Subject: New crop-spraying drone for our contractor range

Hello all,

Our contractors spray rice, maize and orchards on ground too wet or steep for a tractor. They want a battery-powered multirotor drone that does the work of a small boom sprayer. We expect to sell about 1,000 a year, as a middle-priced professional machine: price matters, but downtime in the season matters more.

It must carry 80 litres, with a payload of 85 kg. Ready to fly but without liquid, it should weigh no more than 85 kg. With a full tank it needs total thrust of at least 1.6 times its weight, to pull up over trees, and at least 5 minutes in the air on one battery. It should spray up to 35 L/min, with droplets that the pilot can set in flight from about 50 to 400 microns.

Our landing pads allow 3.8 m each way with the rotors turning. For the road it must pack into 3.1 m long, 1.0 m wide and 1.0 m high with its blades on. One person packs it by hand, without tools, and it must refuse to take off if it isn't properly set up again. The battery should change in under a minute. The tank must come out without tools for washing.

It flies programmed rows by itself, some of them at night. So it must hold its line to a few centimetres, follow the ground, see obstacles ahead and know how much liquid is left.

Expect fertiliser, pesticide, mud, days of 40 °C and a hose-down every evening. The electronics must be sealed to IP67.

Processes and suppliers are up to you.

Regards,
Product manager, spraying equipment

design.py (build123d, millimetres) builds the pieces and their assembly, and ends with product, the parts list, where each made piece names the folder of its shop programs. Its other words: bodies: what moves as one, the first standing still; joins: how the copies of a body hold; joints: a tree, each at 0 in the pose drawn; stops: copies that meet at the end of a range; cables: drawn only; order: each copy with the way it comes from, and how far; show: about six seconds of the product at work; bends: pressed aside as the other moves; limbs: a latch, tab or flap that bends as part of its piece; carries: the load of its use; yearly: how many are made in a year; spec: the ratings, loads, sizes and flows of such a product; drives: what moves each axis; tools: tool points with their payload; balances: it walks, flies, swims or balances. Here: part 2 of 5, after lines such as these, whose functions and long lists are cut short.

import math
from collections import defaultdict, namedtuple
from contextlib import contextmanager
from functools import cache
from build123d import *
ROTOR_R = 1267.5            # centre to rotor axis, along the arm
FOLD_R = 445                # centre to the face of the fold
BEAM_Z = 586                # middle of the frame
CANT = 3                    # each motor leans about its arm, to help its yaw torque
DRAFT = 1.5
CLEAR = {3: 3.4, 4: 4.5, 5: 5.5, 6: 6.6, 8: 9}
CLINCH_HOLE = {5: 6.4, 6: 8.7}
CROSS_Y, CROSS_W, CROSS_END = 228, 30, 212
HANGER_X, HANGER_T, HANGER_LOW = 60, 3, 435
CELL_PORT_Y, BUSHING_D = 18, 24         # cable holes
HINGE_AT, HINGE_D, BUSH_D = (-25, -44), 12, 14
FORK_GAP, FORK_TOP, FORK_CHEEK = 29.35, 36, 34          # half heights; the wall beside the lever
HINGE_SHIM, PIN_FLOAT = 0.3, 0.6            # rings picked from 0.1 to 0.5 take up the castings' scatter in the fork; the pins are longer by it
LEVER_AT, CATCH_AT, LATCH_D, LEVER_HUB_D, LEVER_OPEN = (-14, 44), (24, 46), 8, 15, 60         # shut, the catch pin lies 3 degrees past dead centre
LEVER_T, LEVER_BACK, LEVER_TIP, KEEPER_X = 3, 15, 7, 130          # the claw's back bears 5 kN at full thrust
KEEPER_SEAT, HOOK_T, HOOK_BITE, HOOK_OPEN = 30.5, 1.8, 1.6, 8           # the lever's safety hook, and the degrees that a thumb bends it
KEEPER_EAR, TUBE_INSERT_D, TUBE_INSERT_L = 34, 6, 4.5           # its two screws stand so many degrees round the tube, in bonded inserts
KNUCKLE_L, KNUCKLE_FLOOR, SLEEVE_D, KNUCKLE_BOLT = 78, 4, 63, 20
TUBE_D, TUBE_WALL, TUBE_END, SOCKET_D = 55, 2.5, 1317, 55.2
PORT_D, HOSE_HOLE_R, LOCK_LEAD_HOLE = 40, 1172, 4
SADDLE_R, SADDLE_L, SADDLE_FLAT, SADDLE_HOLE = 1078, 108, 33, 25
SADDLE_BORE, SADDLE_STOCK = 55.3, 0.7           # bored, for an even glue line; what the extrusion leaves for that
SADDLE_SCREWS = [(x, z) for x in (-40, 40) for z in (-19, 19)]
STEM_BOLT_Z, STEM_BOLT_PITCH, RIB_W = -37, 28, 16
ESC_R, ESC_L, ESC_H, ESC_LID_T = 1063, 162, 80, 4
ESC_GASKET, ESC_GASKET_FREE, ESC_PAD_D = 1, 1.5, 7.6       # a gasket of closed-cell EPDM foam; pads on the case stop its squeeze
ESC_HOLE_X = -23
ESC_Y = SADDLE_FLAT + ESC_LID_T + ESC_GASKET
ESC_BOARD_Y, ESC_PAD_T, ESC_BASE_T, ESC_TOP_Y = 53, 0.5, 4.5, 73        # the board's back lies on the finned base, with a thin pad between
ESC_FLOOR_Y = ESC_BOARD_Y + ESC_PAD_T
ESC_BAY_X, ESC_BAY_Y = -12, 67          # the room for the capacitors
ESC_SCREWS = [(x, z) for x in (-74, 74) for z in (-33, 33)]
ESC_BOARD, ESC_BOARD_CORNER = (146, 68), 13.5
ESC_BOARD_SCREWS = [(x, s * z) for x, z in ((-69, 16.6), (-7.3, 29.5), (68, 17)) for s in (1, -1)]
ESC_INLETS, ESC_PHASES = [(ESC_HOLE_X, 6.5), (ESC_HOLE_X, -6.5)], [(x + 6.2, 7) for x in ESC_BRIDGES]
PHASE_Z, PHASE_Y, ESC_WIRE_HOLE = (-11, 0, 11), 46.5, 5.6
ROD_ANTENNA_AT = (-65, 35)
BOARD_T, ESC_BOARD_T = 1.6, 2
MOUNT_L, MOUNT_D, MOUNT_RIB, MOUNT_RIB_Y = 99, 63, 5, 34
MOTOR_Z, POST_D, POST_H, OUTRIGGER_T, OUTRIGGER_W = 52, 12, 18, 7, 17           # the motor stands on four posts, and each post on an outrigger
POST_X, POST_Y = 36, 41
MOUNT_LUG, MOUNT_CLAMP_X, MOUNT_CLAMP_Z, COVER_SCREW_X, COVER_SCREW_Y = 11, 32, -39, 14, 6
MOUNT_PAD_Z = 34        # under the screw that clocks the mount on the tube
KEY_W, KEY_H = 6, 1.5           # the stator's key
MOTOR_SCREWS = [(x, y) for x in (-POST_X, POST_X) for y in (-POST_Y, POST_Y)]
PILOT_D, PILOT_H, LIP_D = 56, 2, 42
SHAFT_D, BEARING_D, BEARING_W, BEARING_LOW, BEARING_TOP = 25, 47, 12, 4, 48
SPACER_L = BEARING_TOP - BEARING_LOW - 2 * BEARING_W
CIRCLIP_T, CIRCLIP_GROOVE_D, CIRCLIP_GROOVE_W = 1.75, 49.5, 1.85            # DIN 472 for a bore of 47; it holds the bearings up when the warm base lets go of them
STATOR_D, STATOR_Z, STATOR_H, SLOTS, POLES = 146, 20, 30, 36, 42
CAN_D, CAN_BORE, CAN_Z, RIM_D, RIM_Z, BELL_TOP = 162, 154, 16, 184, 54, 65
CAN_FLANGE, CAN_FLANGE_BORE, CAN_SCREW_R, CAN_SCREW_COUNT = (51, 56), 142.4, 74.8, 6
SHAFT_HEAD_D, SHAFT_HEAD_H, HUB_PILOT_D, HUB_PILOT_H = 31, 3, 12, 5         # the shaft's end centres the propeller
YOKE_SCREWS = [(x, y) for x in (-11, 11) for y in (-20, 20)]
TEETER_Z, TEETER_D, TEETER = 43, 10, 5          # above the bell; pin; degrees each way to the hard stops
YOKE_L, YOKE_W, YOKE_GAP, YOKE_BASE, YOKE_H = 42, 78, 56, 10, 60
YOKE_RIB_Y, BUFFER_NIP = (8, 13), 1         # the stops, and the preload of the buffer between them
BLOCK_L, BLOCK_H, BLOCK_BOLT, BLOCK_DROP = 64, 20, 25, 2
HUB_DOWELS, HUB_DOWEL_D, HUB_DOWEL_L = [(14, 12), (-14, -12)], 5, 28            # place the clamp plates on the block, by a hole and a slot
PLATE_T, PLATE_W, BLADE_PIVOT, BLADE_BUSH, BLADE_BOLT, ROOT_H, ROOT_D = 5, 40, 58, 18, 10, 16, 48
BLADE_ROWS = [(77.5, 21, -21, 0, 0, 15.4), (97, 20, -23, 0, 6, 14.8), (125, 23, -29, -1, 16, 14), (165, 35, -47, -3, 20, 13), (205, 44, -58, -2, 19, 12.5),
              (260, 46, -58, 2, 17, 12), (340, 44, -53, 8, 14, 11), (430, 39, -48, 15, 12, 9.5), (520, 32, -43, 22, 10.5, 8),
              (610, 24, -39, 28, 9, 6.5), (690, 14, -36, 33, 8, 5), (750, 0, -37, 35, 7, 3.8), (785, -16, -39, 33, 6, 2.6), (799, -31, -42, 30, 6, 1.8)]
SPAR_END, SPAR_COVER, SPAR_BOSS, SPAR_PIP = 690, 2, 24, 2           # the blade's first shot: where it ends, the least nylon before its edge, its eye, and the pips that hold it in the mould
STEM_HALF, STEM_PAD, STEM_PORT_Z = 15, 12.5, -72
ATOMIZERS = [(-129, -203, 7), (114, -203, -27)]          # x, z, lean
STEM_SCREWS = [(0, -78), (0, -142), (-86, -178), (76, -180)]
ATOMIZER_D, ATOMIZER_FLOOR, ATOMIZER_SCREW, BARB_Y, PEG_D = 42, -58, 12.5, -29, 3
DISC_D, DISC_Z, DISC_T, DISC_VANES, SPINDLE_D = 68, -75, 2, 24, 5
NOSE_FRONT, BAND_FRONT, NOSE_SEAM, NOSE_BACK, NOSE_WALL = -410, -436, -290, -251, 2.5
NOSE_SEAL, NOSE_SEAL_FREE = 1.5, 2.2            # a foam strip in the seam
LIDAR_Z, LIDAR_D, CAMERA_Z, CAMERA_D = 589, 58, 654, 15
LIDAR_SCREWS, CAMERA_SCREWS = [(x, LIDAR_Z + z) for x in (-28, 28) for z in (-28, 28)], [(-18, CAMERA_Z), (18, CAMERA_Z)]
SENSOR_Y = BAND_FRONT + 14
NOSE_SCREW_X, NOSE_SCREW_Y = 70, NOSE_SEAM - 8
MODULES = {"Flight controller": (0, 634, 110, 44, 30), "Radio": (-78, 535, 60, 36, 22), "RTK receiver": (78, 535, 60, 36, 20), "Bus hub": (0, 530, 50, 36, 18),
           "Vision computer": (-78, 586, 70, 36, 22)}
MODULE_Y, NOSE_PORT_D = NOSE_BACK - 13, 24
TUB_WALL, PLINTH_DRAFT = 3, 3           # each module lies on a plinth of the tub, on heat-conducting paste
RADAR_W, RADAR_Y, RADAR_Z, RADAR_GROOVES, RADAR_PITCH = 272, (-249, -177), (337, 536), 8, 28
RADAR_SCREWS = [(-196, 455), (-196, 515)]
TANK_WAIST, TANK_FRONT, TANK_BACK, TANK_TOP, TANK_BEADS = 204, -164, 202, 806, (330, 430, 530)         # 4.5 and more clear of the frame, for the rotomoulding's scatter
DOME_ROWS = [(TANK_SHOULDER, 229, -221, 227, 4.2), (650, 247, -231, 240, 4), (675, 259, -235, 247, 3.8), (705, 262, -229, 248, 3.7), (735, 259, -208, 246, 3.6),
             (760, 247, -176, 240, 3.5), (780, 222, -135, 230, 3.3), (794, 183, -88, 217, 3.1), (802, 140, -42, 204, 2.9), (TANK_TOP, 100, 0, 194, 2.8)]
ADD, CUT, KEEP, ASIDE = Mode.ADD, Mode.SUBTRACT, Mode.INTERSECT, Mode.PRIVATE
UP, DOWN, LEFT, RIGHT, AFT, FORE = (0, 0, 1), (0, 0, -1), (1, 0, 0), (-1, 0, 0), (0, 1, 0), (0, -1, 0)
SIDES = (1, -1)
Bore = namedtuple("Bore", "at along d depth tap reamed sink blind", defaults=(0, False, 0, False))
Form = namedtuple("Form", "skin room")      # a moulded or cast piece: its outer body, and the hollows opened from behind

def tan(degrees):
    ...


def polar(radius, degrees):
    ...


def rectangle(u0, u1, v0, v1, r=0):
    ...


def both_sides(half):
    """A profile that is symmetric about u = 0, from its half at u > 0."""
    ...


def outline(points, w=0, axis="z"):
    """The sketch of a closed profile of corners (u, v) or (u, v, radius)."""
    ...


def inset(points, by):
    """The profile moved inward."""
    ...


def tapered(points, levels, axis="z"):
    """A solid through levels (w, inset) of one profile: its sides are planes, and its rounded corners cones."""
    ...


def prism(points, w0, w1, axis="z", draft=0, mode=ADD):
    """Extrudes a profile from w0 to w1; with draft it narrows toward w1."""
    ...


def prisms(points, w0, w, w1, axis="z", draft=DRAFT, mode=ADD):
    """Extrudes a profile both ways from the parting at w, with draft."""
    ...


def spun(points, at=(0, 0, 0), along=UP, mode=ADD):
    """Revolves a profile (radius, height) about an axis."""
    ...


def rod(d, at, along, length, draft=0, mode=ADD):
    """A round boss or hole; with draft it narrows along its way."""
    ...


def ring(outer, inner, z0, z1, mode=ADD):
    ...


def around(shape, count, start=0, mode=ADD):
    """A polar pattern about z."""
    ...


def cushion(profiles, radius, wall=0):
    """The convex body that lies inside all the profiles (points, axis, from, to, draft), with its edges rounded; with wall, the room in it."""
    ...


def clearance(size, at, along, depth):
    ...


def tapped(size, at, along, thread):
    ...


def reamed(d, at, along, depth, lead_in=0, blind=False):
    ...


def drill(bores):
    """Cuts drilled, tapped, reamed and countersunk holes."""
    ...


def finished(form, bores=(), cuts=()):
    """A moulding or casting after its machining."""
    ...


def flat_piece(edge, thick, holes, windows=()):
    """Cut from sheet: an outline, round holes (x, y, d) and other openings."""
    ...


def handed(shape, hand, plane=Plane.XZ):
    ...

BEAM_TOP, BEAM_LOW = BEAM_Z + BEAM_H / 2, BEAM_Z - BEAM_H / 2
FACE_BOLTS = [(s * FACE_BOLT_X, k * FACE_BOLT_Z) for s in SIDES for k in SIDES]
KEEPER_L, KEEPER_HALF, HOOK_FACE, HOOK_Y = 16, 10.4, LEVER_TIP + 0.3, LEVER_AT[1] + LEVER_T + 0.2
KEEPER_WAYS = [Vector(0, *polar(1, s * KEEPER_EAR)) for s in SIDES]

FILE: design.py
@cache
def lever_keeper_form():
    """The lever's safety catch, screwed to the tube by two ears. A square-backed hook snaps over the lever's tip and lets go only to a thumb on its tab; the lock sensor lies under the tip"""
    half, back, point = KEEPER_L / 2, HOOK_FACE + HOOK_T, LEVER_TIP - HOOK_BITE
    ear = [tuple(Vector(r, v).rotate(Axis.Z, KEEPER_EAR))[:2] for r, v in ((KEEPER_SEAT, -5), (KEEPER_SEAT, 5), (23, 5))]
    guide = [*((y, -z) for y, z in ear[::-1]), (KEEPER_SEAT, -KEEPER_HALF, 1), (HOOK_Y, -KEEPER_HALF, 0.8), (HOOK_Y, -HOOK_FACE - 1.2), (HOOK_Y - 2.5, -HOOK_FACE), (KEEPER_SEAT, -HOOK_FACE, 0.6)]
    hook = [(KEEPER_SEAT, HOOK_FACE, 0.8), (HOOK_Y, HOOK_FACE), (HOOK_Y, point), (HOOK_Y + 0.8, point), (HOOK_Y + 11, point + 6.5, 0.6), (HOOK_Y + 10, point + 8.3, 0.6), (HOOK_Y + 3.5, back, 2),
            (KEEPER_SEAT - 0.5, back, 0.8), *ear]
    with BuildPart() as skin:
        prisms([*guide, *hook], -half, 0, half, "x", 0.6)
        for way in (LEFT, RIGHT):
            rod(TUBE_D, (0, 0, 0), way, half, -0.6, CUT)
    return Form(skin.part, [])


KEEPER_BORES = [Bore((0, KEEPER_SEAT, 0), FORE, LOCK_LEAD_HOLE, 4), *(clearance(3, tuple(way * KEEPER_SEAT), tuple(-way), 4) for way in KEEPER_WAYS)]


def make_lever_keeper():
    return finished(lever_keeper_form(), KEEPER_BORES)


PINS = {"Hinge pin": (HINGE_D, 2 * FORK_TOP + PIN_FLOAT, 9, 1.1), "Lever pin": (LATCH_D, 2 * FORK_TOP + PIN_FLOAT, 6, 0.7), "Teeter pin": (TEETER_D, YOKE_W, 8, 1)}      # d, grip, DIN 6799 groove and clip
PIN_HEAD, PIN_PLAY = 3, 0.03


def pin_profile(name):
    d, grip, groove, clip = PINS[name]
    r, far = (d - PIN_PLAY) / 2, -grip - 0.1 - clip - 0.2
    return [(0, PIN_HEAD), (d / 2 + 2, PIN_HEAD), (d / 2 + 2, 0), (r, 0), (r, -grip - 0.1), (groove / 2, -grip - 0.1), (groove / 2, far), (r, far),
            (r, far - 1.7), (r - 0.8, far - 2.5), (0, far - 2.5)]


def turned(profile):
    with BuildPart() as p:
        spun(profile)
    return p.part


def make_hinge_pin():
    return turned(pin_profile("Hinge pin"))


TUBE_INSERTS = [(Vector(FOLD_R + KEEPER_X, 0, 0) + way * (TUBE_D / 2), -way) for way in KEEPER_WAYS]


def arm_tube(hose_side):
    """Roll-wrapped carbon tube, bought cut, drilled and with its inserts bonded in; x from the aircraft's centre, the controller toward +y."""
    with BuildPart() as p:
        spun(rectangle(TUBE_D / 2 - TUBE_WALL, TUBE_D / 2, FOLD_R + KNUCKLE_FLOOR, TUBE_END), along=LEFT)
        for at, way in TUBE_INSERTS:
            rod(TUBE_INSERT_D, at + way, way, TUBE_INSERT_L - 1)
            rod(3, at, way, TUBE_INSERT_L, mode=CUT)
        rod(5.2, (FOLD_R + KNUCKLE_BOLT, 0, -30), UP, 60, mode=CUT)
        rod(LOCK_LEAD_HOLE, (FOLD_R + KEEPER_X, 0, 0), AFT, 30, mode=CUT)
        rod(SADDLE_HOLE, (ESC_R + ESC_HOLE_X, 0, 0), AFT, 30, mode=CUT)
        for s in SIDES:         # one for each hand of the motor's cant
            rod(5.2, (ROTOR_R, 0, 0), (0, tan(CANT), s), 30, mode=CUT)
        if hose_side:
            rod(BUSHING_D, (HOSE_HOLE_R, 0, 0), (0, 0, hose_side), 30, mode=CUT)
            rod(6, (ESC_R + ROD_ANTENNA_AT[0], 0, 0), (0, 1, hose_side), 30, mode=CUT)
    return p.part


# ======== Speed controller ========

SADDLE_BORES = [*(Bore((s * (ESC_R + ESC_HOLE_X - SADDLE_R), SADDLE_FLAT, 0), FORE, SADDLE_HOLE, 10) for s in SIDES),       # one for each hand
                *(tapped(4, (x, SADDLE_FLAT, z), FORE, 7) for x, z in SADDLE_SCREWS),
                *(clearance(5, (k * STEM_BOLT_PITCH, RIB_W / 2, STEM_BOLT_Z), FORE, RIB_W) for k in (-1, 0, 1)),
                Bore((0, -31, 0), AFT, 3, 4)]           # the glue is injected here


def saddle_section(bore):
    with BuildSketch(Plane.YZ) as s:
        Circle(31)
        add(outline([(12, -25), (SADDLE_FLAT, -25, 2), (SADDLE_FLAT, 25, 2), (12, 25)]))
        add(outline(rectangle(-RIB_W / 2, RIB_W / 2, STEM_BOLT_Z - 6, -25, 2)))
        Circle(bore / 2, mode=CUT)
    return s.sketch


def make_saddle():
    with BuildPart() as p:
        extrude(saddle_section(SADDLE_BORE), SADDLE_L / 2, both=True)
        drill(SADDLE_BORES)
    return p.part


ESC_PLAN = rectangle(-ESC_L / 2, ESC_L / 2, -ESC_H / 2, ESC_H / 2, 7)
ESC_CUP = [(x * s, z * k, 3) for s, k, (x, z) in [(1, -1, (61, 38.5)), (1, -1, (79.5, 20)), (1, 1, (79.5, 20)), (1, 1, (61, 38.5)),
                                                  (-1, 1, (61, 38.5)), (-1, 1, (79.5, 20)), (-1, -1, (79.5, 20)), (-1, -1, (61, 38.5))]]
ESC_HUMP = (-47, -14)
ESC_LID_BORES = [*(tapped(4, (x, z, ESC_LID_T), DOWN, ESC_LID_T + 1.5) for x, z in [*ESC_SCREWS, *((ROD_ANTENNA_AT[0], s * ROD_ANTENNA_AT[1]) for s in SIDES)]),
                 *(Bore((x + SADDLE_R - ESC_R, z, ESC_LID_T), DOWN, CLEAR[4], ESC_LID_T, sink=9.2) for x, z in SADDLE_SCREWS)]
ESC_CASE_BORES = [*(clearance(4, (x, ESC_Y - ESC_GASKET, z), AFT, ESC_GASKET + 4) for x, z in ESC_SCREWS), *(tapped(3, (x, ESC_BOARD_Y, z), AFT, 7) for x, z in ESC_BOARD_SCREWS),
                  *(Bore((ESC_L / 2, PHASE_Y, z), RIGHT, 8, 6) for z in PHASE_Z)]


def esc_lid_blank():
    with BuildPart() as p:
        prism(ESC_PLAN, 0, ESC_LID_T)
        rod(SADDLE_HOLE, (ESC_HOLE_X, 0, 0), UP, ESC_LID_T, mode=CUT)
    return p.part


def make_controller_lid():
    with BuildPart() as p:
        add(esc_lid_blank())
        drill(ESC_LID_BORES)
    return p.part


def make_controller_gasket():
    with BuildPart() as p:
        prism(ESC_PLAN, 0, ESC_GASKET_FREE)
        prism(inset(ESC_CUP, 3), 0, ESC_GASKET_FREE, mode=CUT)
        for x, z in ESC_SCREWS:
            rod(ESC_PAD_D + 0.4, (x, z, 0), UP, ESC_GASKET_FREE, mode=CUT)
    return p.part


@cache
def controller_case_form():
    """A finned cup. The power stage lies on its base; the capacitors stand in the bay and under the raised band."""
    back, roof = ESC_FLOOR_Y + ESC_BASE_T, ESC_BAY_Y + 3
    with BuildPart() as skin:
        prism(ESC_CUP, ESC_Y, roof, "y", DRAFT)
        prism(rectangle(ESC_BAY_X + 3, 100, -50, 50), roof, back, "y", 2, CUT)
        prism(ESC_PLAN, ESC_Y, ESC_Y + 4, "y", DRAFT)
        prism(rectangle(*ESC_HUMP, -37.5, 37.5, 4), roof - 1, ESC_TOP_Y + 1, "y", 3)
        for z in range(-32, 33, 8):
            reach = min(76, 94 - abs(z))
            prism(rectangle(-reach, reach, z - 1.6, z + 1.6), back - 1, ESC_TOP_Y, "y", 2)
        for x, z in ESC_BOARD_SCREWS[2:]:
            rod(9, (x, back - 1, z), AFT, 6.5, 3)
        for x, z in ESC_SCREWS:
            rod(ESC_PAD_D, (x, ESC_Y, z), FORE, ESC_GASKET, 3)
    with BuildPart() as room:
        prism(inset(ESC_CUP, 3), ESC_Y, ESC_BAY_Y, "y", DRAFT)
        prism(rectangle(ESC_BAY_X, 100, -50, 50), ESC_BAY_Y, ESC_FLOOR_Y, "y", 2, CUT)
        prism(rectangle(ESC_HUMP[0] + 3, ESC_HUMP[1] - 3, -34.2, 34.2, 2), ESC_BAY_Y - 1, ESC_TOP_Y - 2, "y", 3)
        for x, z in ESC_BOARD_SCREWS:
            rod(7.4, (x, ESC_BOARD_Y, z), AFT, ESC_BAY_Y - ESC_BOARD_Y if x < ESC_BAY_X else ESC_PAD_T, -2, CUT)
        for x, z in ESC_PHASES:         # clear the phase wires' solder
            rod(12.5, (x, ESC_FLOOR_Y, z), AFT, 2.2, 5)
    return Form(skin.part, [room.part])


def make_controller_case():
    return finished(controller_case_form(), ESC_CASE_BORES)


def board_outline(size, corner):
    """A rectangle with its corners cut off."""
    x, y = size[0] / 2, size[1] / 2
    return both_sides([(x - corner, -y), (x, corner - y), (x, y - corner), (x - corner, y)])


def bare_board(edge, thick, screws, wires, wire_hole):
    return flat_piece(edge, thick, [*((x, y, 3.2) for x, y in screws), *((x, y, wire_hole) for x, y in wires)])


def make_controller_board():
    return bare_board(board_outline(ESC_BOARD, ESC_BOARD_CORNER), ESC_BOARD_T, ESC_BOARD_SCREWS, ESC_INLETS + ESC_PHASES, ESC_WIRE_HOLE)


# ======== Motor mount and motor ========

MOUNT_LOW, MOUNT_SLIT, POST_SEAT, STOCK = -46, 2, MOTOR_Z - POST_H, 0.6         # stock on the cast faces that are machined
OUTRIGGER_LOW, POST_RECESS, PILOT_SEAT = POST_SEAT - OUTRIGGER_T, POST_D + 0.3, MOTOR_Z - PILOT_H - 0.5
OUTRIGGER_POCKETS = [rectangle(x - 5.5, x + 5.5, k * 10.5, k * 30, 2) for x in (-POST_X, POST_X) for k in SIDES]
MOUNT_BORES = [*(clearance(6, (x, y, POST_SEAT), DOWN, OUTRIGGER_T) for x, y in MOTOR_SCREWS),
               *(clearance(5, (s * MOUNT_CLAMP_X, MOUNT_LUG, MOUNT_CLAMP_Z), FORE, 2 * MOUNT_LUG) for s in SIDES),
               *(tapped(4, (s * COVER_SCREW_X, COVER_SCREW_Y, MOUNT_LOW), UP, 9) for s in SIDES), tapped(5, (0, 0, MOUNT_PAD_Z), DOWN, 9)]


def rib_between(a, b):
    """The side view of a rib from a to b."""
    a, b = Vector(*a), Vector(*b)
    across = (b - a).normalized().cross(Vector(UP)) * (MOUNT_RIB / 2)
    return [(p.X, p.Y) for p in (a + across, b + across, b - across, a - across)]


@cache
def motor_mount_form():
    """A sleeve with a clamp flange below and a truss of ribs on each side, which carries four outriggers; two cheeks centre the motor's foot. Parted on the tube's upright plane; slides core the bore and the outriggers."""
    half, r, low = MOUNT_L / 2, MOUNT_D / 2, MOUNT_LOW - STOCK
    reach, wide = POST_Y + OUTRIGGER_W / 2, OUTRIGGER_W / 2
    flanks = prism(both_sides([(r - 5, -16), (MOUNT_RIB_Y, -3, 12), (MOUNT_RIB_Y, MOUNT_PAD_Z - 2), (1, MOUNT_PAD_Z - 1)]), -half, half, "x", mode=ASIDE)
    with BuildPart() as skin:
        spun([(0, -half), (r + 2, -half), (r + 2, 3.5 - half), (r, 8 - half), (r, half - 8), (r + 2, half - 3.5), (r + 2, half), (0, half)], along=LEFT)
        prisms(rectangle(7 - half, half - 7, low, 2 - r, 3), -3, 0, 3, "y")
        prisms(rectangle(-6, 6, r - 3, MOUNT_PAD_Z + STOCK, 1), -6, 0, 6, "y")
        for s in SIDES:
            plan = [(s * POST_X + k * (wide + 0.9 * (y == 0)), y, wide - 0.5 if y else 0) for k, y in ((1, -reach), (1, 0), (1, reach), (-1, reach), (-1, 0), (-1, -reach))]
            add(prism(plan, 0, MOTOR_Z, mode=ASIDE) & prisms(rectangle(-half, half, OUTRIGGER_LOW - 1.3, POST_SEAT + 1.5), -reach - 1, 0, reach + 1, "y", 1, ASIDE))
            for top, foot in (((POST_X, 30), (POST_X, -20)), ((POST_X - 4, 30), (8, -18)), ((0, 30), (0, -20)))[:2 + (s > 0)]:
                add(flanks & prisms(rib_between((s * top[0], top[1]), (s * foot[0], foot[1])), -MOUNT_RIB_Y - 1, 0, MOUNT_RIB_Y + 1, "y", 1, ASIDE))
            prisms(rectangle(s * (PILOT_D / 2 - 2), s * (PILOT_D / 2 + 4), r - 3, MOTOR_Z - 0.4), -9, 0, 9, "y")
            prism(rectangle(s * COVER_SCREW_X - 4.2, s * COVER_SCREW_X + 4.2, low, 4 - r, 1), 0, MOUNT_LUG, "y", DRAFT)
            prisms(rib_between((s * MOUNT_CLAMP_X, MOUNT_CLAMP_Z), (s * MOUNT_CLAMP_X, 4 - r)), 1 - MOUNT_LUG, 0, MOUNT_LUG - 1, "y")
            for way in (FORE, AFT):
                rod(13, (s * MOUNT_CLAMP_X, 0, MOUNT_CLAMP_Z), way, MOUNT_LUG, DRAFT)
                rod(3.8, (s * MOUNT_CLAMP_X, 0, MOUNT_CLAMP_Z), way, MOUNT_LUG, -3, CUT)
    bores = [rod(TUBE_D - STOCK, (s * half, 0, 0), (-s, 0, 0), half, 1, ASIDE) for s in SIDES]
    return Form(skin.part, [*bores, *(prism(pocket, POST_SEAT + 2, OUTRIGGER_LOW + 2.5, draft=4, mode=ASIDE) for pocket in OUTRIGGER_POCKETS)])


def make_motor_mount():
    cuts = [rod(TUBE_D, (-MOUNT_L / 2, 0, 0), LEFT, MOUNT_L, mode=ASIDE), rod(PILOT_D + 0.1, (0, 0, PILOT_SEAT), UP, 5, mode=ASIDE), rod(20, (0, 0, MOUNT_PAD_Z), UP, 5, mode=ASIDE),
            *(rod(d, (x, y, z), way, 5, mode=ASIDE) for x, y in MOTOR_SCREWS for d, z, way in ((POST_RECESS, POST_SEAT, UP), (POST_D, OUTRIGGER_LOW, DOWN))),
            *(prism(rectangle(-y, y, MOUNT_LOW - 1, z), -MOUNT_L / 2, MOUNT_L / 2, "x", mode=ASIDE) for y, z in ((MOUNT_SLIT / 2, 0), (MOUNT_LUG + 1, MOUNT_LOW)))]
    return finished(motor_mount_form(), MOUNT_BORES, cuts)


COVER_END, COVER_TOP, COVER_LOW, COVER_WALL = 68, 49, -52, 2.4
COVER_WINDOW = rectangle(-20, 20, 25, 33, 3)


@cache
def cover_body(wall):
    """A keel over the clamp, shoulders round the tube, and a full end."""
    def flank(half, z):
        return half + z * tan(DRAFT), z

    def side(start):
        return [(start, COVER_LOW), (COVER_END - 2, COVER_LOW), (COVER_END - 2 + 142 * tan(DRAFT), 90), (start - 142 * tan(DRAFT), 90)], "y", -60, 60, 0
    with BuildPart() as p:
        add(cushion([(both_sides([flank(28, COVER_LOW), flank(28, 90)]), "x", -90, 90, 0), side(-56)], 6, wall))
        add(cushion([(both_sides([(20, -43), flank(38, -10), flank(38, 90)]), "x", -90, 90, 0), side(-56)], 6, wall))
        add(cushion([(both_sides([(29, COVER_LOW), flank(38, -40), flank(38, 90)]), "x", -90, 90, 0), side(32)], 6, wall))
        prism(rectangle(-90, 90, -60, 60), COVER_LOW - 1, COVER_TOP, mode=KEEP)
    return p.part


@cache
def mount_cover_form(hand):
    """Its rim is scalloped round the posts, and its side toward the controller is cut away on a slant, for the phase wires."""
    with BuildPart() as room:
        add(cover_body(COVER_WALL))
        for s in SIDES:
            rod(11, (s * COVER_SCREW_X, hand * COVER_SCREW_Y, COVER_LOW + COVER_WALL), UP, MOUNT_LOW - COVER_LOW - COVER_WALL, 3, CUT)
    with BuildPart() as rim:
        low, near, far = OUTRIGGER_LOW - 5, POST_X - OUTRIGGER_W / 2 - 2, POST_X + OUTRIGGER_W / 2 + 2
        outer_post = [(near, low, 3), (far, low, 4), (far + 6, COVER_TOP), (-70, COVER_TOP)]
        prism([(-70, -10), (-50, -8), (near - 9, low + 6, 6), *outer_post], 0, 46, "y")
        prism([(-70, -10), (-far, -8), (3 - far, low, 3), (-near, low, 3), (4 - near, 43, 4), (near - 4, 43, 4), *outer_post], -46, 0, "y")
        prism(both_sides([(14, -31), (31, -14), (33, 0)]), -70, -45, "x")
    holes = [rod(4.5, (s * COVER_SCREW_X, hand * COVER_SCREW_Y, COVER_LOW), UP, 6, -1, ASIDE) for s in SIDES]
    vents = [prism(rectangle(y - 2, y + 2, -45, -35, 1), -62, -53, "x", 1, ASIDE) for y in (-10, 0, 10)]
    window = prism(COVER_WINDOW, COVER_END + 2, COVER_END - 3, "x", 1, ASIDE)
    return Form(cover_body(0), [handed(r, hand) for r in (room.part, rim.part, *holes, window, *vents)])


def make_mount_cover_cw():
    return finished(mount_cover_form(1))


def make_mount_cover_ccw():
    return finished(mount_cover_form(-1))


TOWER_TOP, BASE_RING = BEARING_TOP + 3, (1, 9)
MOTOR_BASE_BORES = [tapped(6, (x, y, 0), UP, 14) for x, y in MOTOR_SCREWS]


@cache
def motor_base_form():
    """A spoked ring round the bearing tower, as cast; parted under the ring."""
    low, high = BASE_RING
    with BuildPart() as skin:
        spun([(20, -PILOT_H - STOCK), (PILOT_D / 2 + STOCK, -PILOT_H - STOCK), (PILOT_D / 2 + STOCK + 0.2, low), (31.5, low), (31, STATOR_Z + STOCK), (PILOT_D / 2 + 1.1, STATOR_Z + STOCK),
              (PILOT_D / 2 + 0.4, TOWER_TOP), (20, TOWER_TOP)])
        spun([(CAN_D / 2 - 6, low), (CAN_D / 2, low), (CAN_D / 2 - 0.3, high, 1), (CAN_D / 2 - 5.6, high, 1)])
        spoke = prism(rectangle(28, CAN_D / 2 - 3, -3, 3), low, high, draft=2, mode=ASIDE)
        add([spoke.rotate(Axis.Z, a) for a in (0, 90, 180, 270, *(math.degrees(math.atan2(y, x)) for x, y in MOTOR_SCREWS))])
        for x, y in MOTOR_SCREWS:
            spun([(0, -STOCK), (6.4, -STOCK), (6.5, low), (6.1, 12), (0, 12)], (x, y, 0))
        prism(rectangle(PILOT_D / 2 - KEY_H - 0.6, 35, -KEY_W / 2 - 0.6, KEY_W / 2 + 0.6), TOWER_TOP, STATOR_Z, draft=0.8, mode=CUT)       # keyway
    bore = spun([(0, -PILOT_H - STOCK), (BEARING_D / 2 - 0.3, -PILOT_H - STOCK), (BEARING_D / 2 - 1.2, BEARING_TOP - STOCK), (LIP_D / 2 - 0.4, BEARING_TOP - STOCK), (LIP_D / 2 - 0.6, TOWER_TOP), (0, TOWER_TOP)], mode=ASIDE)
    return Form(skin.part, [bore, *(rod(4.6, (x, y, -STOCK), UP, 12 + STOCK, DRAFT, ASIDE) for x, y in MOTOR_SCREWS)])


# The turned faces, each from its open end inward
BASE_FOOT = [(PILOT_D / 2 - 0.5, -PILOT_H), (PILOT_D / 2, -PILOT_H + 0.5), (PILOT_D / 2, 0), (62, 0)]
BASE_BORE = [(BEARING_D / 2 + 0.5, -PILOT_H), (BEARING_D / 2 - 0.01, -PILOT_H + 0.5), (BEARING_D / 2 - 0.01, BEARING_TOP), (LIP_D / 2, BEARING_TOP), (LIP_D / 2, TOWER_TOP)]
BASE_GROOVE = BEARING_LOW - CIRCLIP_GROOVE_W, BEARING_LOW
BASE_SEAT = [(PILOT_D / 2 - 0.5, TOWER_TOP), (PILOT_D / 2 + 0.01, TOWER_TOP - 1), (PILOT_D / 2 + 0.01, STATOR_Z), (33, STATOR_Z)]


def make_motor_base():
    cuts = [spun([(0, -5), (0, -PILOT_H), *BASE_FOOT, (62, -5)], mode=ASIDE), spun([(0, -PILOT_H), *BASE_BORE, (0, TOWER_TOP)], mode=ASIDE), spun([*BASE_SEAT, (33, TOWER_TOP)], mode=ASIDE)]
    return finished(motor_base_form(), MOTOR_BASE_BORES, [*cuts, ring(CIRCLIP_GROOVE_D, LIP_D, *BASE_GROOVE, ASIDE)])


BELL_WEB, VANES, VANE_ROOT = BELL_TOP - 4, 30, CAN_FLANGE_BORE / 2
CAN_SCREWS = [polar(CAN_SCREW_R, 360 * k / CAN_SCREW_COUNT) for k in range(CAN_SCREW_COUNT)]
BELL_BORES = [*(tapped(6, (x, y, BELL_TOP), DOWN, 14) for x, y in YOKE_SCREWS), *(clearance(4, (x, y, BELL_TOP), DOWN, BELL_TOP - CAN_FLANGE[1] + 1) for x, y in CAN_SCREWS)]
BELL_FACE = [(SHAFT_HEAD_D / 2 + 0.3, BELL_TOP), (SHAFT_HEAD_D / 2 + 0.3, BELL_TOP - SHAFT_HEAD_H - 0.2), (SHAFT_D / 2, BELL_TOP - SHAFT_HEAD_H - 0.2), (SHAFT_D / 2, BEARING_TOP)]
BELL_STEP = [(CAN_D / 2 + 0.5, RIM_Z), (CAN_D / 2 + 0.02, RIM_Z + 0.5), (CAN_D / 2 + 0.02, CAN_FLANGE[1]), (VANE_ROOT - 2, CAN_FLANGE[1])]         # turned into the vanes; it centres the can


@cache
def bell_form():
    """The rotor's shut lid, as cast. The vanes under its rim are open to the inside, and draw air up through the stator's slots. Parted under the web."""
    seat = CAN_FLANGE[1] - STOCK
    with BuildPart() as skin:
        spun([(0, BELL_WEB), (RIM_D / 2, BELL_WEB), (RIM_D / 2 - 0.2, BELL_TOP), (47, BELL_TOP), (46, BELL_TOP + STOCK), (0, BELL_TOP + STOCK)])
        spun([(0, BEARING_TOP), (15.8, BEARING_TOP), (16, TOWER_TOP + 1), (18, TOWER_TOP + 1.5), (18.5, BELL_WEB), (0, BELL_WEB)])
        vane = prism([(VANE_ROOT, BELL_WEB), (VANE_ROOT + 0.3, seat), (CAN_D / 2 - STOCK, seat), (CAN_D / 2 - STOCK + 0.1, RIM_Z), (RIM_D / 2, RIM_Z), (RIM_D / 2, BELL_WEB)], -2, 2, "y", mode=ASIDE)
        around(vane & prism(rectangle(VANE_ROOT - 1, RIM_D / 2 - 0.8, -1.5, 1.5), BELL_WEB, RIM_Z, draft=3, mode=ASIDE), VANES)
        around(prism(rectangle(17, CAN_SCREW_R, -2, 2), BELL_WEB, BELL_WEB - 4, draft=3, mode=ASIDE), CAN_SCREW_COUNT)
        for x, y in CAN_SCREWS:
            rod(9.4, (x, y, BELL_WEB), DOWN, BELL_WEB - seat + 0.1, 3)
        for x, y in YOKE_SCREWS:
            rod(12, (x, y, BELL_WEB), DOWN, BELL_WEB - TOWER_TOP - 2, 3)
        for d, (x, y), low in [(SHAFT_D - 1.8, (0, 0), BEARING_TOP), *((4, xy, TOWER_TOP + 2) for xy in YOKE_SCREWS), *((3.4, xy, seat - 0.1) for xy in CAN_SCREWS)]:
            rod(d, (x, y, BELL_WEB), UP, BELL_TOP + STOCK - BELL_WEB, -3, CUT)
            rod(d, (x, y, BELL_WEB), DOWN, BELL_WEB - low, -2.7, CUT)
    return Form(skin.part, [])


def make_bell():
    cuts = [spun([(0, BELL_TOP + 2), (50, BELL_TOP + 2), (50, BELL_TOP), *BELL_FACE, (0, BEARING_TOP)], mode=ASIDE), spun([*BELL_STEP, (VANE_ROOT - 2, RIM_Z)], mode=ASIDE)]
    return finished(bell_form(), BELL_BORES, cuts)


CAN_INSIDE = [(CAN_BORE / 2 + 0.4, CAN_Z), (CAN_BORE / 2, CAN_Z + 0.4), (CAN_BORE / 2, CAN_FLANGE[0]), (CAN_FLANGE_BORE / 2, CAN_FLANGE[0]), (CAN_FLANGE_BORE / 2, CAN_FLANGE[1])]
CAN_BORES = [tapped(4, (x, y, CAN_FLANGE[1]), DOWN, CAN_FLANGE[1] - CAN_FLANGE[0] + 1.5) for x, y in CAN_SCREWS]


def make_rotor_can():
    """The steel back iron behind the magnets; six screws in its flange carry the torque into the bell."""
    with BuildPart() as p:
        spun([*CAN_INSIDE, (CAN_D / 2, CAN_FLANGE[1]), (CAN_D / 2, CAN_Z)])
        drill(CAN_BORES)
    return p.part


SHAFT_TOP, SHAFT_END, HUB_PILOT_TOP = BELL_TOP - 0.2, BEARING_LOW + 0.5, BELL_TOP + HUB_PILOT_H
SHAFT_PROFILE = [(0, SHAFT_TOP), (SHAFT_HEAD_D / 2, SHAFT_TOP), (SHAFT_HEAD_D / 2, SHAFT_TOP - SHAFT_HEAD_H), (SHAFT_D / 2 + 0.015, SHAFT_TOP - SHAFT_HEAD_H),
                 (SHAFT_D / 2 + 0.015, BEARING_TOP + 1), (SHAFT_D / 2 + 0.003, BEARING_TOP + 0.5), (SHAFT_D / 2 + 0.003, SHAFT_END + 1), (SHAFT_D / 2 - 0.6, SHAFT_END), (0, SHAFT_END)]     # k5 under the bearings
HUB_PILOT_R = (HUB_PILOT_D - PIN_PLAY) / 2
SHAFT_BORE = tapped(8, (0, 0, SHAFT_END), UP, 18)


def make_motor_shaft():
    with BuildPart() as p:
        spun(SHAFT_PROFILE)
        rod(2 * HUB_PILOT_R, (0, 0, SHAFT_TOP), UP, HUB_PILOT_TOP - SHAFT_TOP)
        drill([SHAFT_BORE])
    return p.part


SPACERS = {"Inner spacer": (30, SHAFT_D + 0.2, SPACER_L), "Outer spacer": (BEARING_D - 0.2, 42, SPACER_L), "Thrust washer": (31, CLEAR[8], 4)}        # outside, bore, length


def spacer(outer, bore, length):
    with BuildPart() as p:
        ring(outer, bore, 0, length)
    return p.part


def make_inner_spacer():
    return spacer(*SPACERS["Inner spacer"])


def make_outer_spacer():
    return spacer(*SPACERS["Outer spacer"])


def make_thrust_washer():
    return spacer(*SPACERS["Thrust washer"])


# ======== Hub and blades ========

BLOCK_W, BLOCK_TOP, BLOCK_LOW = YOKE_GAP - 2, BLOCK_H / 2 - BLOCK_DROP, -BLOCK_H / 2 - BLOCK_DROP
YOKE_STOP = TEETER_Z + (BLOCK_LOW - PLATE_T) / math.cos(math.radians(TEETER)) - YOKE_L / 2 * tan(TEETER)          # the lower clamp plate meets the ribs' ends
YOKE_SECTION = both_sides([(YOKE_W / 2, 0, 1), (YOKE_W / 2, YOKE_H), (YOKE_GAP / 2, YOKE_H), (YOKE_GAP / 2, YOKE_BASE, 2),
                           (YOKE_RIB_Y[1], YOKE_BASE, 1), (YOKE_RIB_Y[1], YOKE_STOP), (YOKE_RIB_Y[0], YOKE_STOP), (YOKE_RIB_Y[0], YOKE_BASE, 0.8)])
YOKE_CORNER = 12
YOKE_BORES = [reamed(TEETER_D, (0, YOKE_W / 2, TEETER_Z), FORE, YOKE_W + 1), reamed(HUB_PILOT_D, (0, 0, 0), UP, YOKE_BASE + 1, 0.8),
              *(clearance(6, (x, y, YOKE_BASE), DOWN, YOKE_BASE) for x, y in YOKE_SCREWS)]


def make_yoke():
    with BuildPart() as p:
        prism(YOKE_SECTION, -YOKE_L / 2, YOKE_L / 2, "x")
        fillet(p.edges().filter_by(Axis.Y).group_by(Axis.Z)[-1], YOKE_CORNER)
        drill(YOKE_BORES)
    return p.part

BLOCK_BORES = [reamed(TEETER_D + 2, (0, BLOCK_W / 2, 0), FORE, BLOCK_W + 1), *(clearance(6, (s * BLOCK_BOLT, 0, BLOCK_TOP), DOWN, BLOCK_H) for s in SIDES),
               *(reamed(HUB_DOWEL_D, (x, y, BLOCK_TOP), DOWN, BLOCK_H + 1) for x, y in HUB_DOWELS)]


def make_teeter_block():
    with BuildPart() as p:
        prism(rectangle(-BLOCK_L / 2, BLOCK_L / 2, -BLOCK_W / 2, BLOCK_W / 2), BLOCK_LOW, BLOCK_TOP)
        drill(BLOCK_BORES)
    return p.part


PLATE_BORES = [*(Bore((s * BLADE_PIVOT, 0, PLATE_T), DOWN, BLADE_BOLT + 0.1, PLATE_T + 1) for s in SIDES),          # in one jig, for the rotor's balance
               reamed(HUB_DOWEL_D + 0.03, (*HUB_DOWELS[0], PLATE_T), DOWN, PLATE_T + 1)]
PLATE_SLOT_W, PLATE_SLOT_RUN, PLATE_SLOT_WAY = HUB_DOWEL_D + 0.08, 2, Vector(HUB_DOWELS[0]).normalized()         # the second dowel only clocks the plate


def clamp_plate_blank():
    with BuildPart() as p:
        with BuildSketch():
            SlotCenterToCenter(2 * BLADE_PIVOT, PLATE_W)
            with Locations((BLOCK_BOLT, 0), (-BLOCK_BOLT, 0)):
                Circle(CLEAR[6] / 2, mode=CUT)
            with Locations((BLADE_PIVOT, 0), (-BLADE_PIVOT, 0)):
                Circle(BLADE_BOLT / 2 - 0.25, mode=CUT)
        extrude(amount=PLATE_T)
    return p.part


def make_clamp_plate():
    with BuildPart() as p:
        add(clamp_plate_blank())
        drill(PLATE_BORES)
        with BuildSketch(Plane((*HUB_DOWELS[1], 0), x_dir=PLATE_SLOT_WAY, z_dir=UP)):
            SlotCenterToCenter(PLATE_SLOT_RUN, PLATE_SLOT_W)
        extrude(amount=PLATE_T, mode=CUT)
    return p.part


CHORD_POINTS, CHORD_STEPS = (0, 0.03, 0.12, 0.3, 0.5, 0.75, 1), [0, 0.1, 0.25, 0.45, 0.62, 0.82, 1]
ROOT_PLAN = [(-ROOT_D / 2, -ROOT_D / 2, ROOT_D / 2 - 2.5), (22, -ROOT_D / 2, 6), (22, ROOT_D / 2, 6), (-ROOT_D / 2, ROOT_D / 2, ROOT_D / 2 - 2.5)]
SPAR_ROWS, SPAR_BACK = [row for row in BLADE_ROWS if row[0] <= SPAR_END], SPAR_COVER - ROOT_D / 2


def aerofoil(row, lift, shares=CHORD_POINTS):
    """Points from the leading to the trailing edge: the upper (1) or lower (-1) side, or the camber line (0). Both edges keep a land."""
    r, lead, trail, height, pitch, thick = row
    chord, points = lead - trail, []
    for t in shares:
        half = 0.5 + (thick / 2 - 0.5) * math.sqrt(t) * (1 - t) ** 1.5 / 0.325           # thickest at a quarter of the chord
        camber = 0.14 * chord * t * (1 - t) * min(pitch / 10, 1)
        points.append(Vector(r - BLADE_PIVOT, lead - t * chord, height + (0.5 - t) * chord * tan(pitch) + camber + lift * half))
    return points


def blade_section(row, lift, shares=CHORD_POINTS):
    top, low = aerofoil(row, lift, shares), aerofoil(row, -lift, shares)
    sides = [Edge.make_spline(points, parameters=CHORD_STEPS) for points in (top, low)]
    return Face(Wire([sides[0], Edge.make_line(top[-1], low[-1]), sides[1], Edge.make_line(low[0], top[0])]))


def blade_eye():
    for s in SIDES:
        rod(BLADE_BUSH, (0, 0, 0), (0, 0, s), ROOT_H / 2, -0.5, CUT)


@cache
def blade_form(hand):
    """Its origin is the pivot; hand 1 leads with +y and turns anticlockwise. A solid aerofoil of 12 %, stiff enough in torsion to be free of flutter up to 3100 rpm;
    at 2450 rpm it pulls 10.3 kN, which is 25 MPa in the neck and 22 MPa beside the eye."""
    with BuildPart() as skin:
        loft([blade_section(row, 1) for row in BLADE_ROWS])
        prisms(ROOT_PLAN, -ROOT_H / 2, 0, ROOT_H / 2)
        blade_eye()
    return Form(handed(skin.part, hand), [])


@cache
def spar_body():
    """So thick a blade would be porous in one shot. Its middle third is moulded first, and the rest round it"""
    def shares(row):
        front, back = (SPAR_COVER + 0.5) / (row[1] - row[2]), 0.92 - 2.2 / row[5]           # it ends where the blade has thinned to an ordinary wall
        return [front + t * (back - front) for t in CHORD_POINTS]
    with BuildPart() as p:
        loft([blade_section(row, 1 / 3, shares(row)) for row in SPAR_ROWS])
        prisms(inset(ROOT_PLAN, SPAR_COVER), -ROOT_H / 6, 0, ROOT_H / 6)
        for s in SIDES:
            rod(SPAR_BOSS, (0, 0, 0), (0, 0, s), ROOT_H / 2 + 1, 1)
        for row in SPAR_ROWS[3:-1]:
            for s, places in ((1, (0.16, 0.46)), (-1, (0.09, 0.53))):
                for at in aerofoil(row, 0, places):
                    prism(rectangle(at.X - SPAR_PIP, at.X + SPAR_PIP, at.Y - SPAR_PIP / 2, at.Y + SPAR_PIP / 2), at.Z, at.Z + s * (row[5] / 2 + 1.5), draft=2)
    return p.part


@cache
def spar_form(hand):
    return Form(handed(blade_form(1).skin & spar_body(), hand), [])


def spar_stub():
    """What trimming leaves of the spar's gate; the second shot closes round it."""
    return prism(rectangle(SPAR_BACK - 0.1, SPAR_BACK + 1, -2.1, 2.1), -2.1, 2.1, mode=ASIDE)


def make_blade_spar_ccw():
    return finished(spar_form(1))


def make_blade_spar_cw():
    return finished(spar_form(-1))


@cache
def make_blade_ccw():
    return finished(blade_form(1), cuts=[spar_body() + spar_stub()])


def make_blade_cw():
    return handed(make_blade_ccw(), -1)


# ======== Atomizers ========

STEM_PLAN = [(-24, -31), (24, -31), (24, -50, 3), (18, -56, 3), (18, -117, 8), (120, -189, 4), (100, -211, 4), (22, -168, 8), (-16, -168, 8), (-121, -210, 4), (-133, -190, 4), (-18, -117, 8), (-18, -56, 3), (-24, -50, 3)]
STEM_WALL = 2.6


def atomizer_place(x, z, lean):
    return Pos(x, 0, z) * Rot(0, lean, 0)


@cache
def bracket_form(hand):
    """Half of the inverted Y. The halves close over the saddle's rib and the atomizers' flanges; hand 1 takes the screws' threads."""
    r, half = ATOMIZER_D / 2, prism(rectangle(-200, 200, -260, 0), 0, 40, "y", mode=ASIDE)
    with BuildPart() as skin:
        add(tapered(STEM_PLAN, [(0, 0), (STEM_HALF - 2, 0.5), (STEM_HALF, 2)], "y"))
        for a in ATOMIZERS:
            add(atomizer_place(*a) * spun([(0, -14), (r + 2, -14), (r + 4, -12), (r + 4, 11), (r, 14), (0, 16)], mode=ASIDE))
        add(half, mode=KEEP)
        prism(rectangle(-30, 30, STEM_BOLT_Z - 6, -25), STEM_HALF, STEM_PAD, "y", 3, CUT)
        for x, z in STEM_SCREWS if hand < 0 else []:
            spun([(0, 0), (4.1, 0), (3.9, STEM_HALF - 3, 0.6), (0, STEM_HALF - 3)], (x, STEM_HALF, z), FORE, CUT)
    with BuildPart() as room:
        add(tapered(inset(STEM_PLAN, STEM_WALL), [(0, 0), (STEM_HALF - STEM_WALL - 1.2, 0.6), (STEM_HALF - STEM_WALL, 1.8)], "y"))
        for x, z in STEM_SCREWS:
            boss = 4.2 if hand > 0 else 6.5
            spun([(0, 0), (boss + 1.5, 0), (boss + 1.5, STEM_WALL), (boss, STEM_WALL, 1), (boss - 0.25, STEM_HALF), (0, STEM_HALF)], (x, STEM_HALF, z), FORE, CUT)
        prism(rectangle(-26, 26, STEM_BOLT_Z - 9, -28), STEM_HALF, RIB_W / 2, "y", 3, CUT)
        prism(rectangle(-30, 30, STEM_BOLT_Z - 6.9, -25), 0, RIB_W / 2, "y", 4)
        for a in ATOMIZERS:
            add(atomizer_place(*a) * spun([(0, -18), (r, -18), (r, -4), (r + 1.6, -2.5), (r + 1.6, 0.5), (r, 2), (r, 9), (r - 2, 11.4), (0, 13.3)], mode=ASIDE))
        add(half, mode=KEEP)
    holes = [rod(5.7, (s * STEM_BOLT_PITCH / 2, RIB_W / 2, STEM_BOLT_Z), AFT, STEM_PAD - RIB_W / 2, 1, ASIDE) for s in SIDES]
    holes += [rod(9, (20, 0, STEM_PORT_Z), RIGHT, 6, mode=ASIDE), *(atomizer_place(*a) * rod(PEG_D + 0.3, (0, r, -1), AFT, 4.2, 1, ASIDE) for a in ATOMIZERS if hand > 0)]
    holes += [rod(2.9, (x, 0, z), AFT, 12, 0.5, ASIDE) if hand > 0 else rod(4, (x, 0, z), AFT, 3, 1, ASIDE) for x, z in STEM_SCREWS]
    return Form(handed(skin.part, hand), [handed(s, hand) for s in (room.part, *holes)])


def make_bracket_half_a():
    return finished(bracket_form(1))


def make_bracket_half_b():
    return finished(bracket_form(-1))


TRAY_TOP, TRAY_H, TRAY_WALL, BARB_TOP = ATOMIZER_FLOOR - 3, 6, 1.8, ATOMIZER_FLOOR + 26
LOBE_TIP = BARB_Y - 6
LOBE = both_sides([(5.5, LOBE_TIP, 3), (10, -15)])          # carries the spigot, beside the motor
ATOMIZER_SCREWS = [(s * ATOMIZER_SCREW, 0) for s in SIDES]
ATOMIZER_BORES = [Bore((0, BARB_Y, BARB_TOP), DOWN, 4.8, 30), *(clearance(3, (x, y, TRAY_TOP), UP, 4) for x, y in ATOMIZER_SCREWS)]


@cache
def atomizer_housing_form():
    """A metal cup: the motor is screwed to its floor, which the liquid cools from below. The spigot beside it takes a hose of 7 x 10 and its clip. Parted through the spigot; slides form the bores."""
    r, floor = ATOMIZER_D / 2, ATOMIZER_FLOOR
    with BuildPart() as skin:
        spun([(0, TRAY_TOP), (r, TRAY_TOP), (r, -3.9), (r + 1.5, -2.4), (r + 1.5, 0.4), (r, 1.9), (0, 1.9)])
        add(prism(LOBE, TRAY_TOP, floor + 1, mode=ASIDE) & prisms(rectangle(LOBE_TIP - 1, 0, TRAY_TOP - 1, floor + 0.3), -11, 0, 11, "x", mode=ASIDE))
        spun([(0, floor), (3.7, floor), (3.7, BARB_TOP - 6), (4.2, BARB_TOP - 5.5), (3.3, BARB_TOP), (0, BARB_TOP)], (0, BARB_Y, 0))
        rod(PEG_D, (0, r, -1), AFT, 3.6)        # clocks it in the bracket
    return Form(skin.part, [rod(ATOMIZER_D - 3.6, (0, 0, 1.9), DOWN, 1.9 - floor, 1.2, ASIDE), rod(8, (0, 0, floor), DOWN, 3, 5, ASIDE)])


def make_atomizer_housing():
    return finished(atomizer_housing_form(), ATOMIZER_BORES)


@cache
def liquid_guide_form():
    """A tray under the housing, held by the motor's screws. It leads the liquid from the spigot inward, to fall round the disc's hub."""
    def tray(wall):
        with BuildPart() as p:
            rod(ATOMIZER_D - 2 * wall, (0, 0, TRAY_TOP), DOWN, TRAY_H - wall, DRAFT)
            prism(inset(both_sides([LOBE[0], (11, -10)]), wall), TRAY_TOP, TRAY_TOP - TRAY_H + wall, draft=DRAFT)
            fillet(p.faces().sort_by(Axis.Z)[0].edges(), 2.7 - wall)
        return p.part
    with BuildPart() as room:
        add(tray(TRAY_WALL))
        for x, y in ATOMIZER_SCREWS:
            rod(6.4, (x, y, TRAY_TOP), DOWN, TRAY_H, -DRAFT, CUT)
    return Form(tray(0), [room.part, *(rod(d, (x, y, TRAY_TOP), DOWN, TRAY_H, 1, ASIDE) for d, (x, y) in [(16, (0, 0)), *((3.6, xy) for xy in ATOMIZER_SCREWS)])])


def make_liquid_guide():
    return finished(liquid_guide_form())


@cache
def disc_form():
    """One thin plate; its vanes fall toward the rim, and throw the liquid off in threads."""
    top, r = DISC_Z + DISC_T, DISC_D / 2
    with BuildPart() as skin:
        spun([(0, DISC_Z), (r, DISC_Z), (r - 0.1, top), (5, top), (4.7, top + 9), (0, top + 9)])
        vane = prism([(16, top), (19, top + 4.5), (25, top + 4.5), (r - 0.5, top + 0.6), (r - 0.4, top)], -1, 1, "y", mode=ASIDE)
        around(vane & prism(rectangle(0, r + 1, -0.8, 0.8), top, top + 5, draft=2, mode=ASIDE), DISC_VANES)
        add(rod(SPINDLE_D, (0, 0, top + 1), UP, 8, mode=ASIDE) & prism(rectangle(-3, 2, -3, 3), top, top + 10, mode=ASIDE), mode=CUT)      # keyed by the spindle's flat
        rod(3.3, (0, 0, top + 1), DOWN, 3, 1, CUT)
    return Form(skin.part, [])


def make_disc():
    return finished(disc_form())


# ======== Nose and radar ========

NOSE_FACE = both_sides([(108, 498), (147, 536), (147, 655), (134, 668)])
BAND_FACE = both_sides([(44, 485), (44, 694)])
EAR_FACE = both_sides([(187, 552), (187, 640)])
NOSE_RIM, EAR_SLOT = NOSE_SEAM - NOSE_SEAL, (164, 173, 565, 628)
NOSE_BORES = [Bore((s * NOSE_SCREW_X, NOSE_SCREW_Y, z), way, CLEAR[3], 4) for s in SIDES for z, way in ((669, DOWN), (497, UP))]


def nose_body(wall, back):
    """The hood, the raised band with the sensors, and an ear at each side; they are parted at the seam."""
    def behind(points):
        return [*points, (-200, points[-1][1]), (-200, points[0][1])], "x", -250, 250, 0

    def drafted(face):
        return inset(face, -60 * tan(DRAFT)), "y", NOSE_SEAM + 60, -460, DRAFT
    with BuildPart() as p:
        add(cushion([drafted(NOSE_FACE), behind([(-352, 470), (NOSE_FRONT, 532), (NOSE_FRONT, 645), (-376, 690)]),
                     (both_sides([(160, -200), (160, -372), (118, -404), (40, NOSE_FRONT - 2)]), "z", 450, 720, 0)], 16, wall))
        add(cushion([drafted(BAND_FACE), behind([(-362, 470), (-415, 505), (BAND_FRONT, 545), (BAND_FRONT, 677), (-250, 700)])], 7, wall))
        fillet(p.edges(Select.NEW), 1.5 + wall)
        add(cushion([drafted(EAR_FACE), (both_sides([(200, -200), (200, -356), (100, -362)]), "z", 500, 700, 0)], 11, wall))
        fillet(p.edges(Select.NEW), 1.5 + wall)
        prism(rectangle(-250, 250, 450, 720), -460, back, "y", mode=KEEP)
    return p.part


@cache
def nose_shell_form():
    """A shut hood: the slots in its ears have a floor, and the sensors seal against its inside."""
    inner, (near, far, low, high) = BAND_FRONT + NOSE_WALL, EAR_SLOT
    slots = [rectangle(s * near, s * far, low, high, 2) for s in SIDES]
    with BuildPart() as skin:
        add(nose_body(0, NOSE_RIM))
        for slot in slots:
            prism(slot, -362, -349, "y", DRAFT, CUT)
            fillet(skin.faces(Select.LAST).filter_by(Axis.Y).sort_by(Axis.Y)[-1].edges(), 1.2)
    with BuildPart() as room:
        add(nose_body(NOSE_WALL, NOSE_RIM))
        for x, z in LIDAR_SCREWS + CAMERA_SCREWS:
            rod(6.8, (x, inner, z), AFT, SENSOR_Y - inner, 1, CUT)
        for slot in slots:
            prism(inset(slot, -2.2), -362, -346.8, "y", DRAFT, CUT)
            fillet(room.edges(Select.NEW), 1.2)
    holes = [rod(2.4, (x, SENSOR_Y, z), FORE, 11, 0.5, ASIDE) for x, z in LIDAR_SCREWS + CAMERA_SCREWS]
    holes += [rod(d + 1, (0, inner + 0.5, z), FORE, NOSE_WALL + 0.5, DRAFT, ASIDE) for d, z in ((LIDAR_D, LIDAR_Z), (CAMERA_D, CAMERA_Z))]
    return Form(skin.part, [room.part, *holes])


def make_nose_shell():
    return finished(nose_shell_form(), NOSE_BORES)


def module_screws(name):
    x, z, width, _, _ = MODULES[name]
    return [(x + s * (width / 2 + 5), z) for s in SIDES]


NOSE_TUB = both_sides([(102, 503, 14), (141, 541, 14), (141, 662, 20)])
NOSE_PAD = -CROSS_Y - CROSS_W / 2
NOSE_BASE_BORES = [*(tapped(3, (b.at[0], NOSE_SCREW_Y, z), b.along, 6.5) for b, z in zip(NOSE_BORES, (666, 500) * 2)),
                   *(tapped(3, (x, MODULE_Y, z), AFT, 7) for name in MODULES for x, z in module_screws(name)),
                   *(tapped(6, (x, NOSE_PAD, BEAM_Z + z), FORE, 11.5) for x, z in FACE_BOLTS)]


@cache
def nose_base_form():
    """The avionics tub behind the hood, which leads the modules' heat to the air and the frame: a flange closes the hood, and four lugs reach into it for its screws."""
    flange, floor = NOSE_SEAM + TUB_WALL, NOSE_BACK - TUB_WALL
    plinths = [rectangle(x - width / 2, x + width / 2, z - height / 2, z + height / 2, 5) for x, z, width, height, _ in MODULES.values()]
    with BuildPart() as skin:
        for face, r in ((NOSE_FACE, 16), (BAND_FACE, 7), (EAR_FACE, 11)):
            prism([(*p, r) for p in face], NOSE_SEAM, flange, "y", DRAFT)
        prism(inset(NOSE_TUB, -1), NOSE_SEAM, NOSE_BACK, "y", DRAFT)
        fillet(skin.edges(Select.NEW).group_by(Axis.Y)[-1], 1.5)
        fillet(skin.faces().sort_by(Axis.Y)[-1].edges(), 4.5)
        for plinth in plinths:
            prism(inset(plinth, TUB_WALL), NOSE_BACK, MODULE_Y + TUB_WALL, "y", PLINTH_DRAFT, CUT)
            fillet(skin.faces(Select.LAST).filter_by(Axis.Y).sort_by(Axis.Y)[0].edges(), 1)
        for x, z in FACE_BOLTS:
            rod(12.5, (x, MODULE_Y + TUB_WALL, BEAM_Z + z), AFT, NOSE_PAD - MODULE_Y - TUB_WALL, DRAFT)
            rod(4.7, (x, NOSE_PAD, BEAM_Z + z), FORE, 13.5, 2, CUT)
    with BuildPart() as room:
        prism(inset(NOSE_TUB, TUB_WALL - 1), NOSE_SEAM, floor, "y", DRAFT)
        fillet(room.faces().sort_by(Axis.Y)[-1].edges(), 1.5)
        for plinth in plinths:
            prism(plinth, floor, MODULE_Y, "y", PLINTH_DRAFT, CUT)
            fillet(room.edges(Select.LAST).group_by(Axis.Y)[-1], 1)
        for x, z in FACE_BOLTS:
            rod(11.5, (x, floor, BEAM_Z + z), FORE, 6.5, PLINTH_DRAFT, CUT)
        for (left, z), (right, _) in map(module_screws, MODULES):
            prism(rectangle(right - 3.8, left + 3.8, z - 3.8, z + 3.8, 3.5), floor, MODULE_Y, "y", PLINTH_DRAFT, CUT)
    holes = [rod(NOSE_PORT_D, (0, floor, BEAM_Z), AFT, TUB_WALL, DRAFT, ASIDE)]
    with BuildPart() as lugged:
        add(skin.part)
        for s in SIDES:
            for z0, z1 in ((660.4, 665.3), (500.7, 504.9)):
                prism(rectangle(s * NOSE_SCREW_X - 9, s * NOSE_SCREW_X + 9, z0, z1), NOSE_SEAM, NOSE_SCREW_Y - 7, "y", DRAFT)
    return Form(lugged.part, [room.part, *holes])


def make_nose_base():
    return finished(nose_base_form(), NOSE_BASE_BORES)


RADAR_FACE = rectangle(-RADAR_W / 2, RADAR_W / 2, *RADAR_Z, 8)
RADAR_BORES = [clearance(5, (s * RADAR_W / 2, y, z), (-s, 0, 0), 4) for s in SIDES for y, z in RADAR_SCREWS]


@cache
def radar_cover_form():
    (front, back), (low, high) = RADAR_Y, RADAR_Z
    grooves = [RADAR_PITCH * (k - (RADAR_GROOVES - 1) / 2) for k in range(RADAR_GROOVES)]
    with BuildPart() as skin:
        prism(RADAR_FACE, back, front, "y", 1)
        fillet(skin.faces().sort_by(Axis.Y)[0].edges(), 4)
        for x in grooves:
            prism(rectangle(x - 2.2, x + 2.2, low + 22, high - 10, 1.8), front, front + 4, "y", 5, CUT)
            fillet(skin.faces(Select.LAST).filter_by(Axis.Y).sort_by(Axis.Y)[-1].edges(), 1.2)
    with BuildPart() as room:
        prism(inset(RADAR_FACE, 2.5), back, front + 2.5, "y", 1)
        fillet(room.faces().sort_by(Axis.Y)[0].edges(), 1.5)
        for x in grooves:
            prism(rectangle(x - 4.5, x + 4.5, low + 19.7, high - 7.7, 3), front + 2.5, front + 6.3, "y", 5, CUT)
        fillet([edge for wire in room.faces().sort_by(Axis.Y)[0].inner_wires() for edge in wire.edges()], 1.2)
    return Form(skin.part, [room.part])


def make_radar_cover():
    return finished(radar_cover_form(), RADAR_BORES)


def bent_strip(points, thick, w0, w1, axis, mode=ADD):
    """Sheet bent along the outside corners of a U or L that turns left; the inside radius is one thickness."""
    closing = [tuple(a - b + c for a, b, c in zip(*points))] if len(points) == 3 else []
    inner = [(p[0], p[1]) for p in inset([*points, *closing], thick)][:len(points)]
    for k, near in ((0, 1), (-1, -2)):
        inner[k] = (inner[near][0], points[k][1]) if points[k][0] == points[near][0] else (points[k][0], inner[near][1])
    return prism([points[0], *((*p, 2 * thick) for p in points[1:-1]), points[-1], inner[-1], *((*p, thick) for p in inner[-2:0:-1]), inner[0]], w0, w1, axis, mode=mode)


HANGER_Y, HANGER_HALF, HANGER_TOP = (-240, -184), RADAR_W / 2 + HANGER_T, BEAM_LOW - 10


def make_radar_hanger():
    with BuildPart() as p:
        bent_strip([(HANGER_HALF, HANGER_LOW), (HANGER_HALF, HANGER_TOP), (-HANGER_HALF, HANGER_TOP), (-HANGER_HALF, HANGER_LOW)], HANGER_T, *HANGER_Y, "y")
        drill([Bore((s * HANGER_X, -CROSS_Y, HANGER_TOP), DOWN, CLINCH_HOLE[6], HANGER_T) for s in SIDES] + [clearance(5, (HANGER_HALF, y, z), RIGHT, 2 * HANGER_HALF) for y, z in RADAR_SCREWS])
    return p.part


# ======== Tank and pumps ========

def dome_section(z, half, front, back, full):
    ways = [polar(1, 360 * k / 32) for k in range(32)]
    reaches = [(abs(u) ** full + abs(v) ** full) ** (-1 / full) for u, v in ways]
    points = [(half * u * r, (front + back + (back - front) * v * r) / 2, z) for (u, v), r in zip(ways, reaches)]
    return Face(Wire([Edge.make_spline(points, periodic=True, parameters=list(range(len(points) + 1)))]))


def tank_dome(wall):
    """Flares from a flat shoulder and rounds over to the filler's seat; with wall, the room in it."""
    rows = []
    for k, (z, *sizes, full) in enumerate(DOME_ROWS):
        below, above = DOME_ROWS[max(k - 1, 0)], DOME_ROWS[min(k + 1, len(DOME_ROWS) - 1)]
        slopes = [(b - a) / (above[0] - below[0]) for a, b in zip(below[1:4], above[1:4])]
        rise = wall if k == 0 else wall * slopes[0] / math.hypot(1, slopes[0]) if z < TANK_TOP else -wall
        rows.append((z + rise, *(size + slope * rise - out * wall * math.hypot(1, slope) for size, slope, out in zip(sizes, slopes, (1, -1, 1))), full))
    with BuildPart() as p:
        loft([dome_section(*row) for row in rows])
        fillet(p.faces().sort_by(Axis.Z)[0].edges(), 12 - wall)
    return p.part
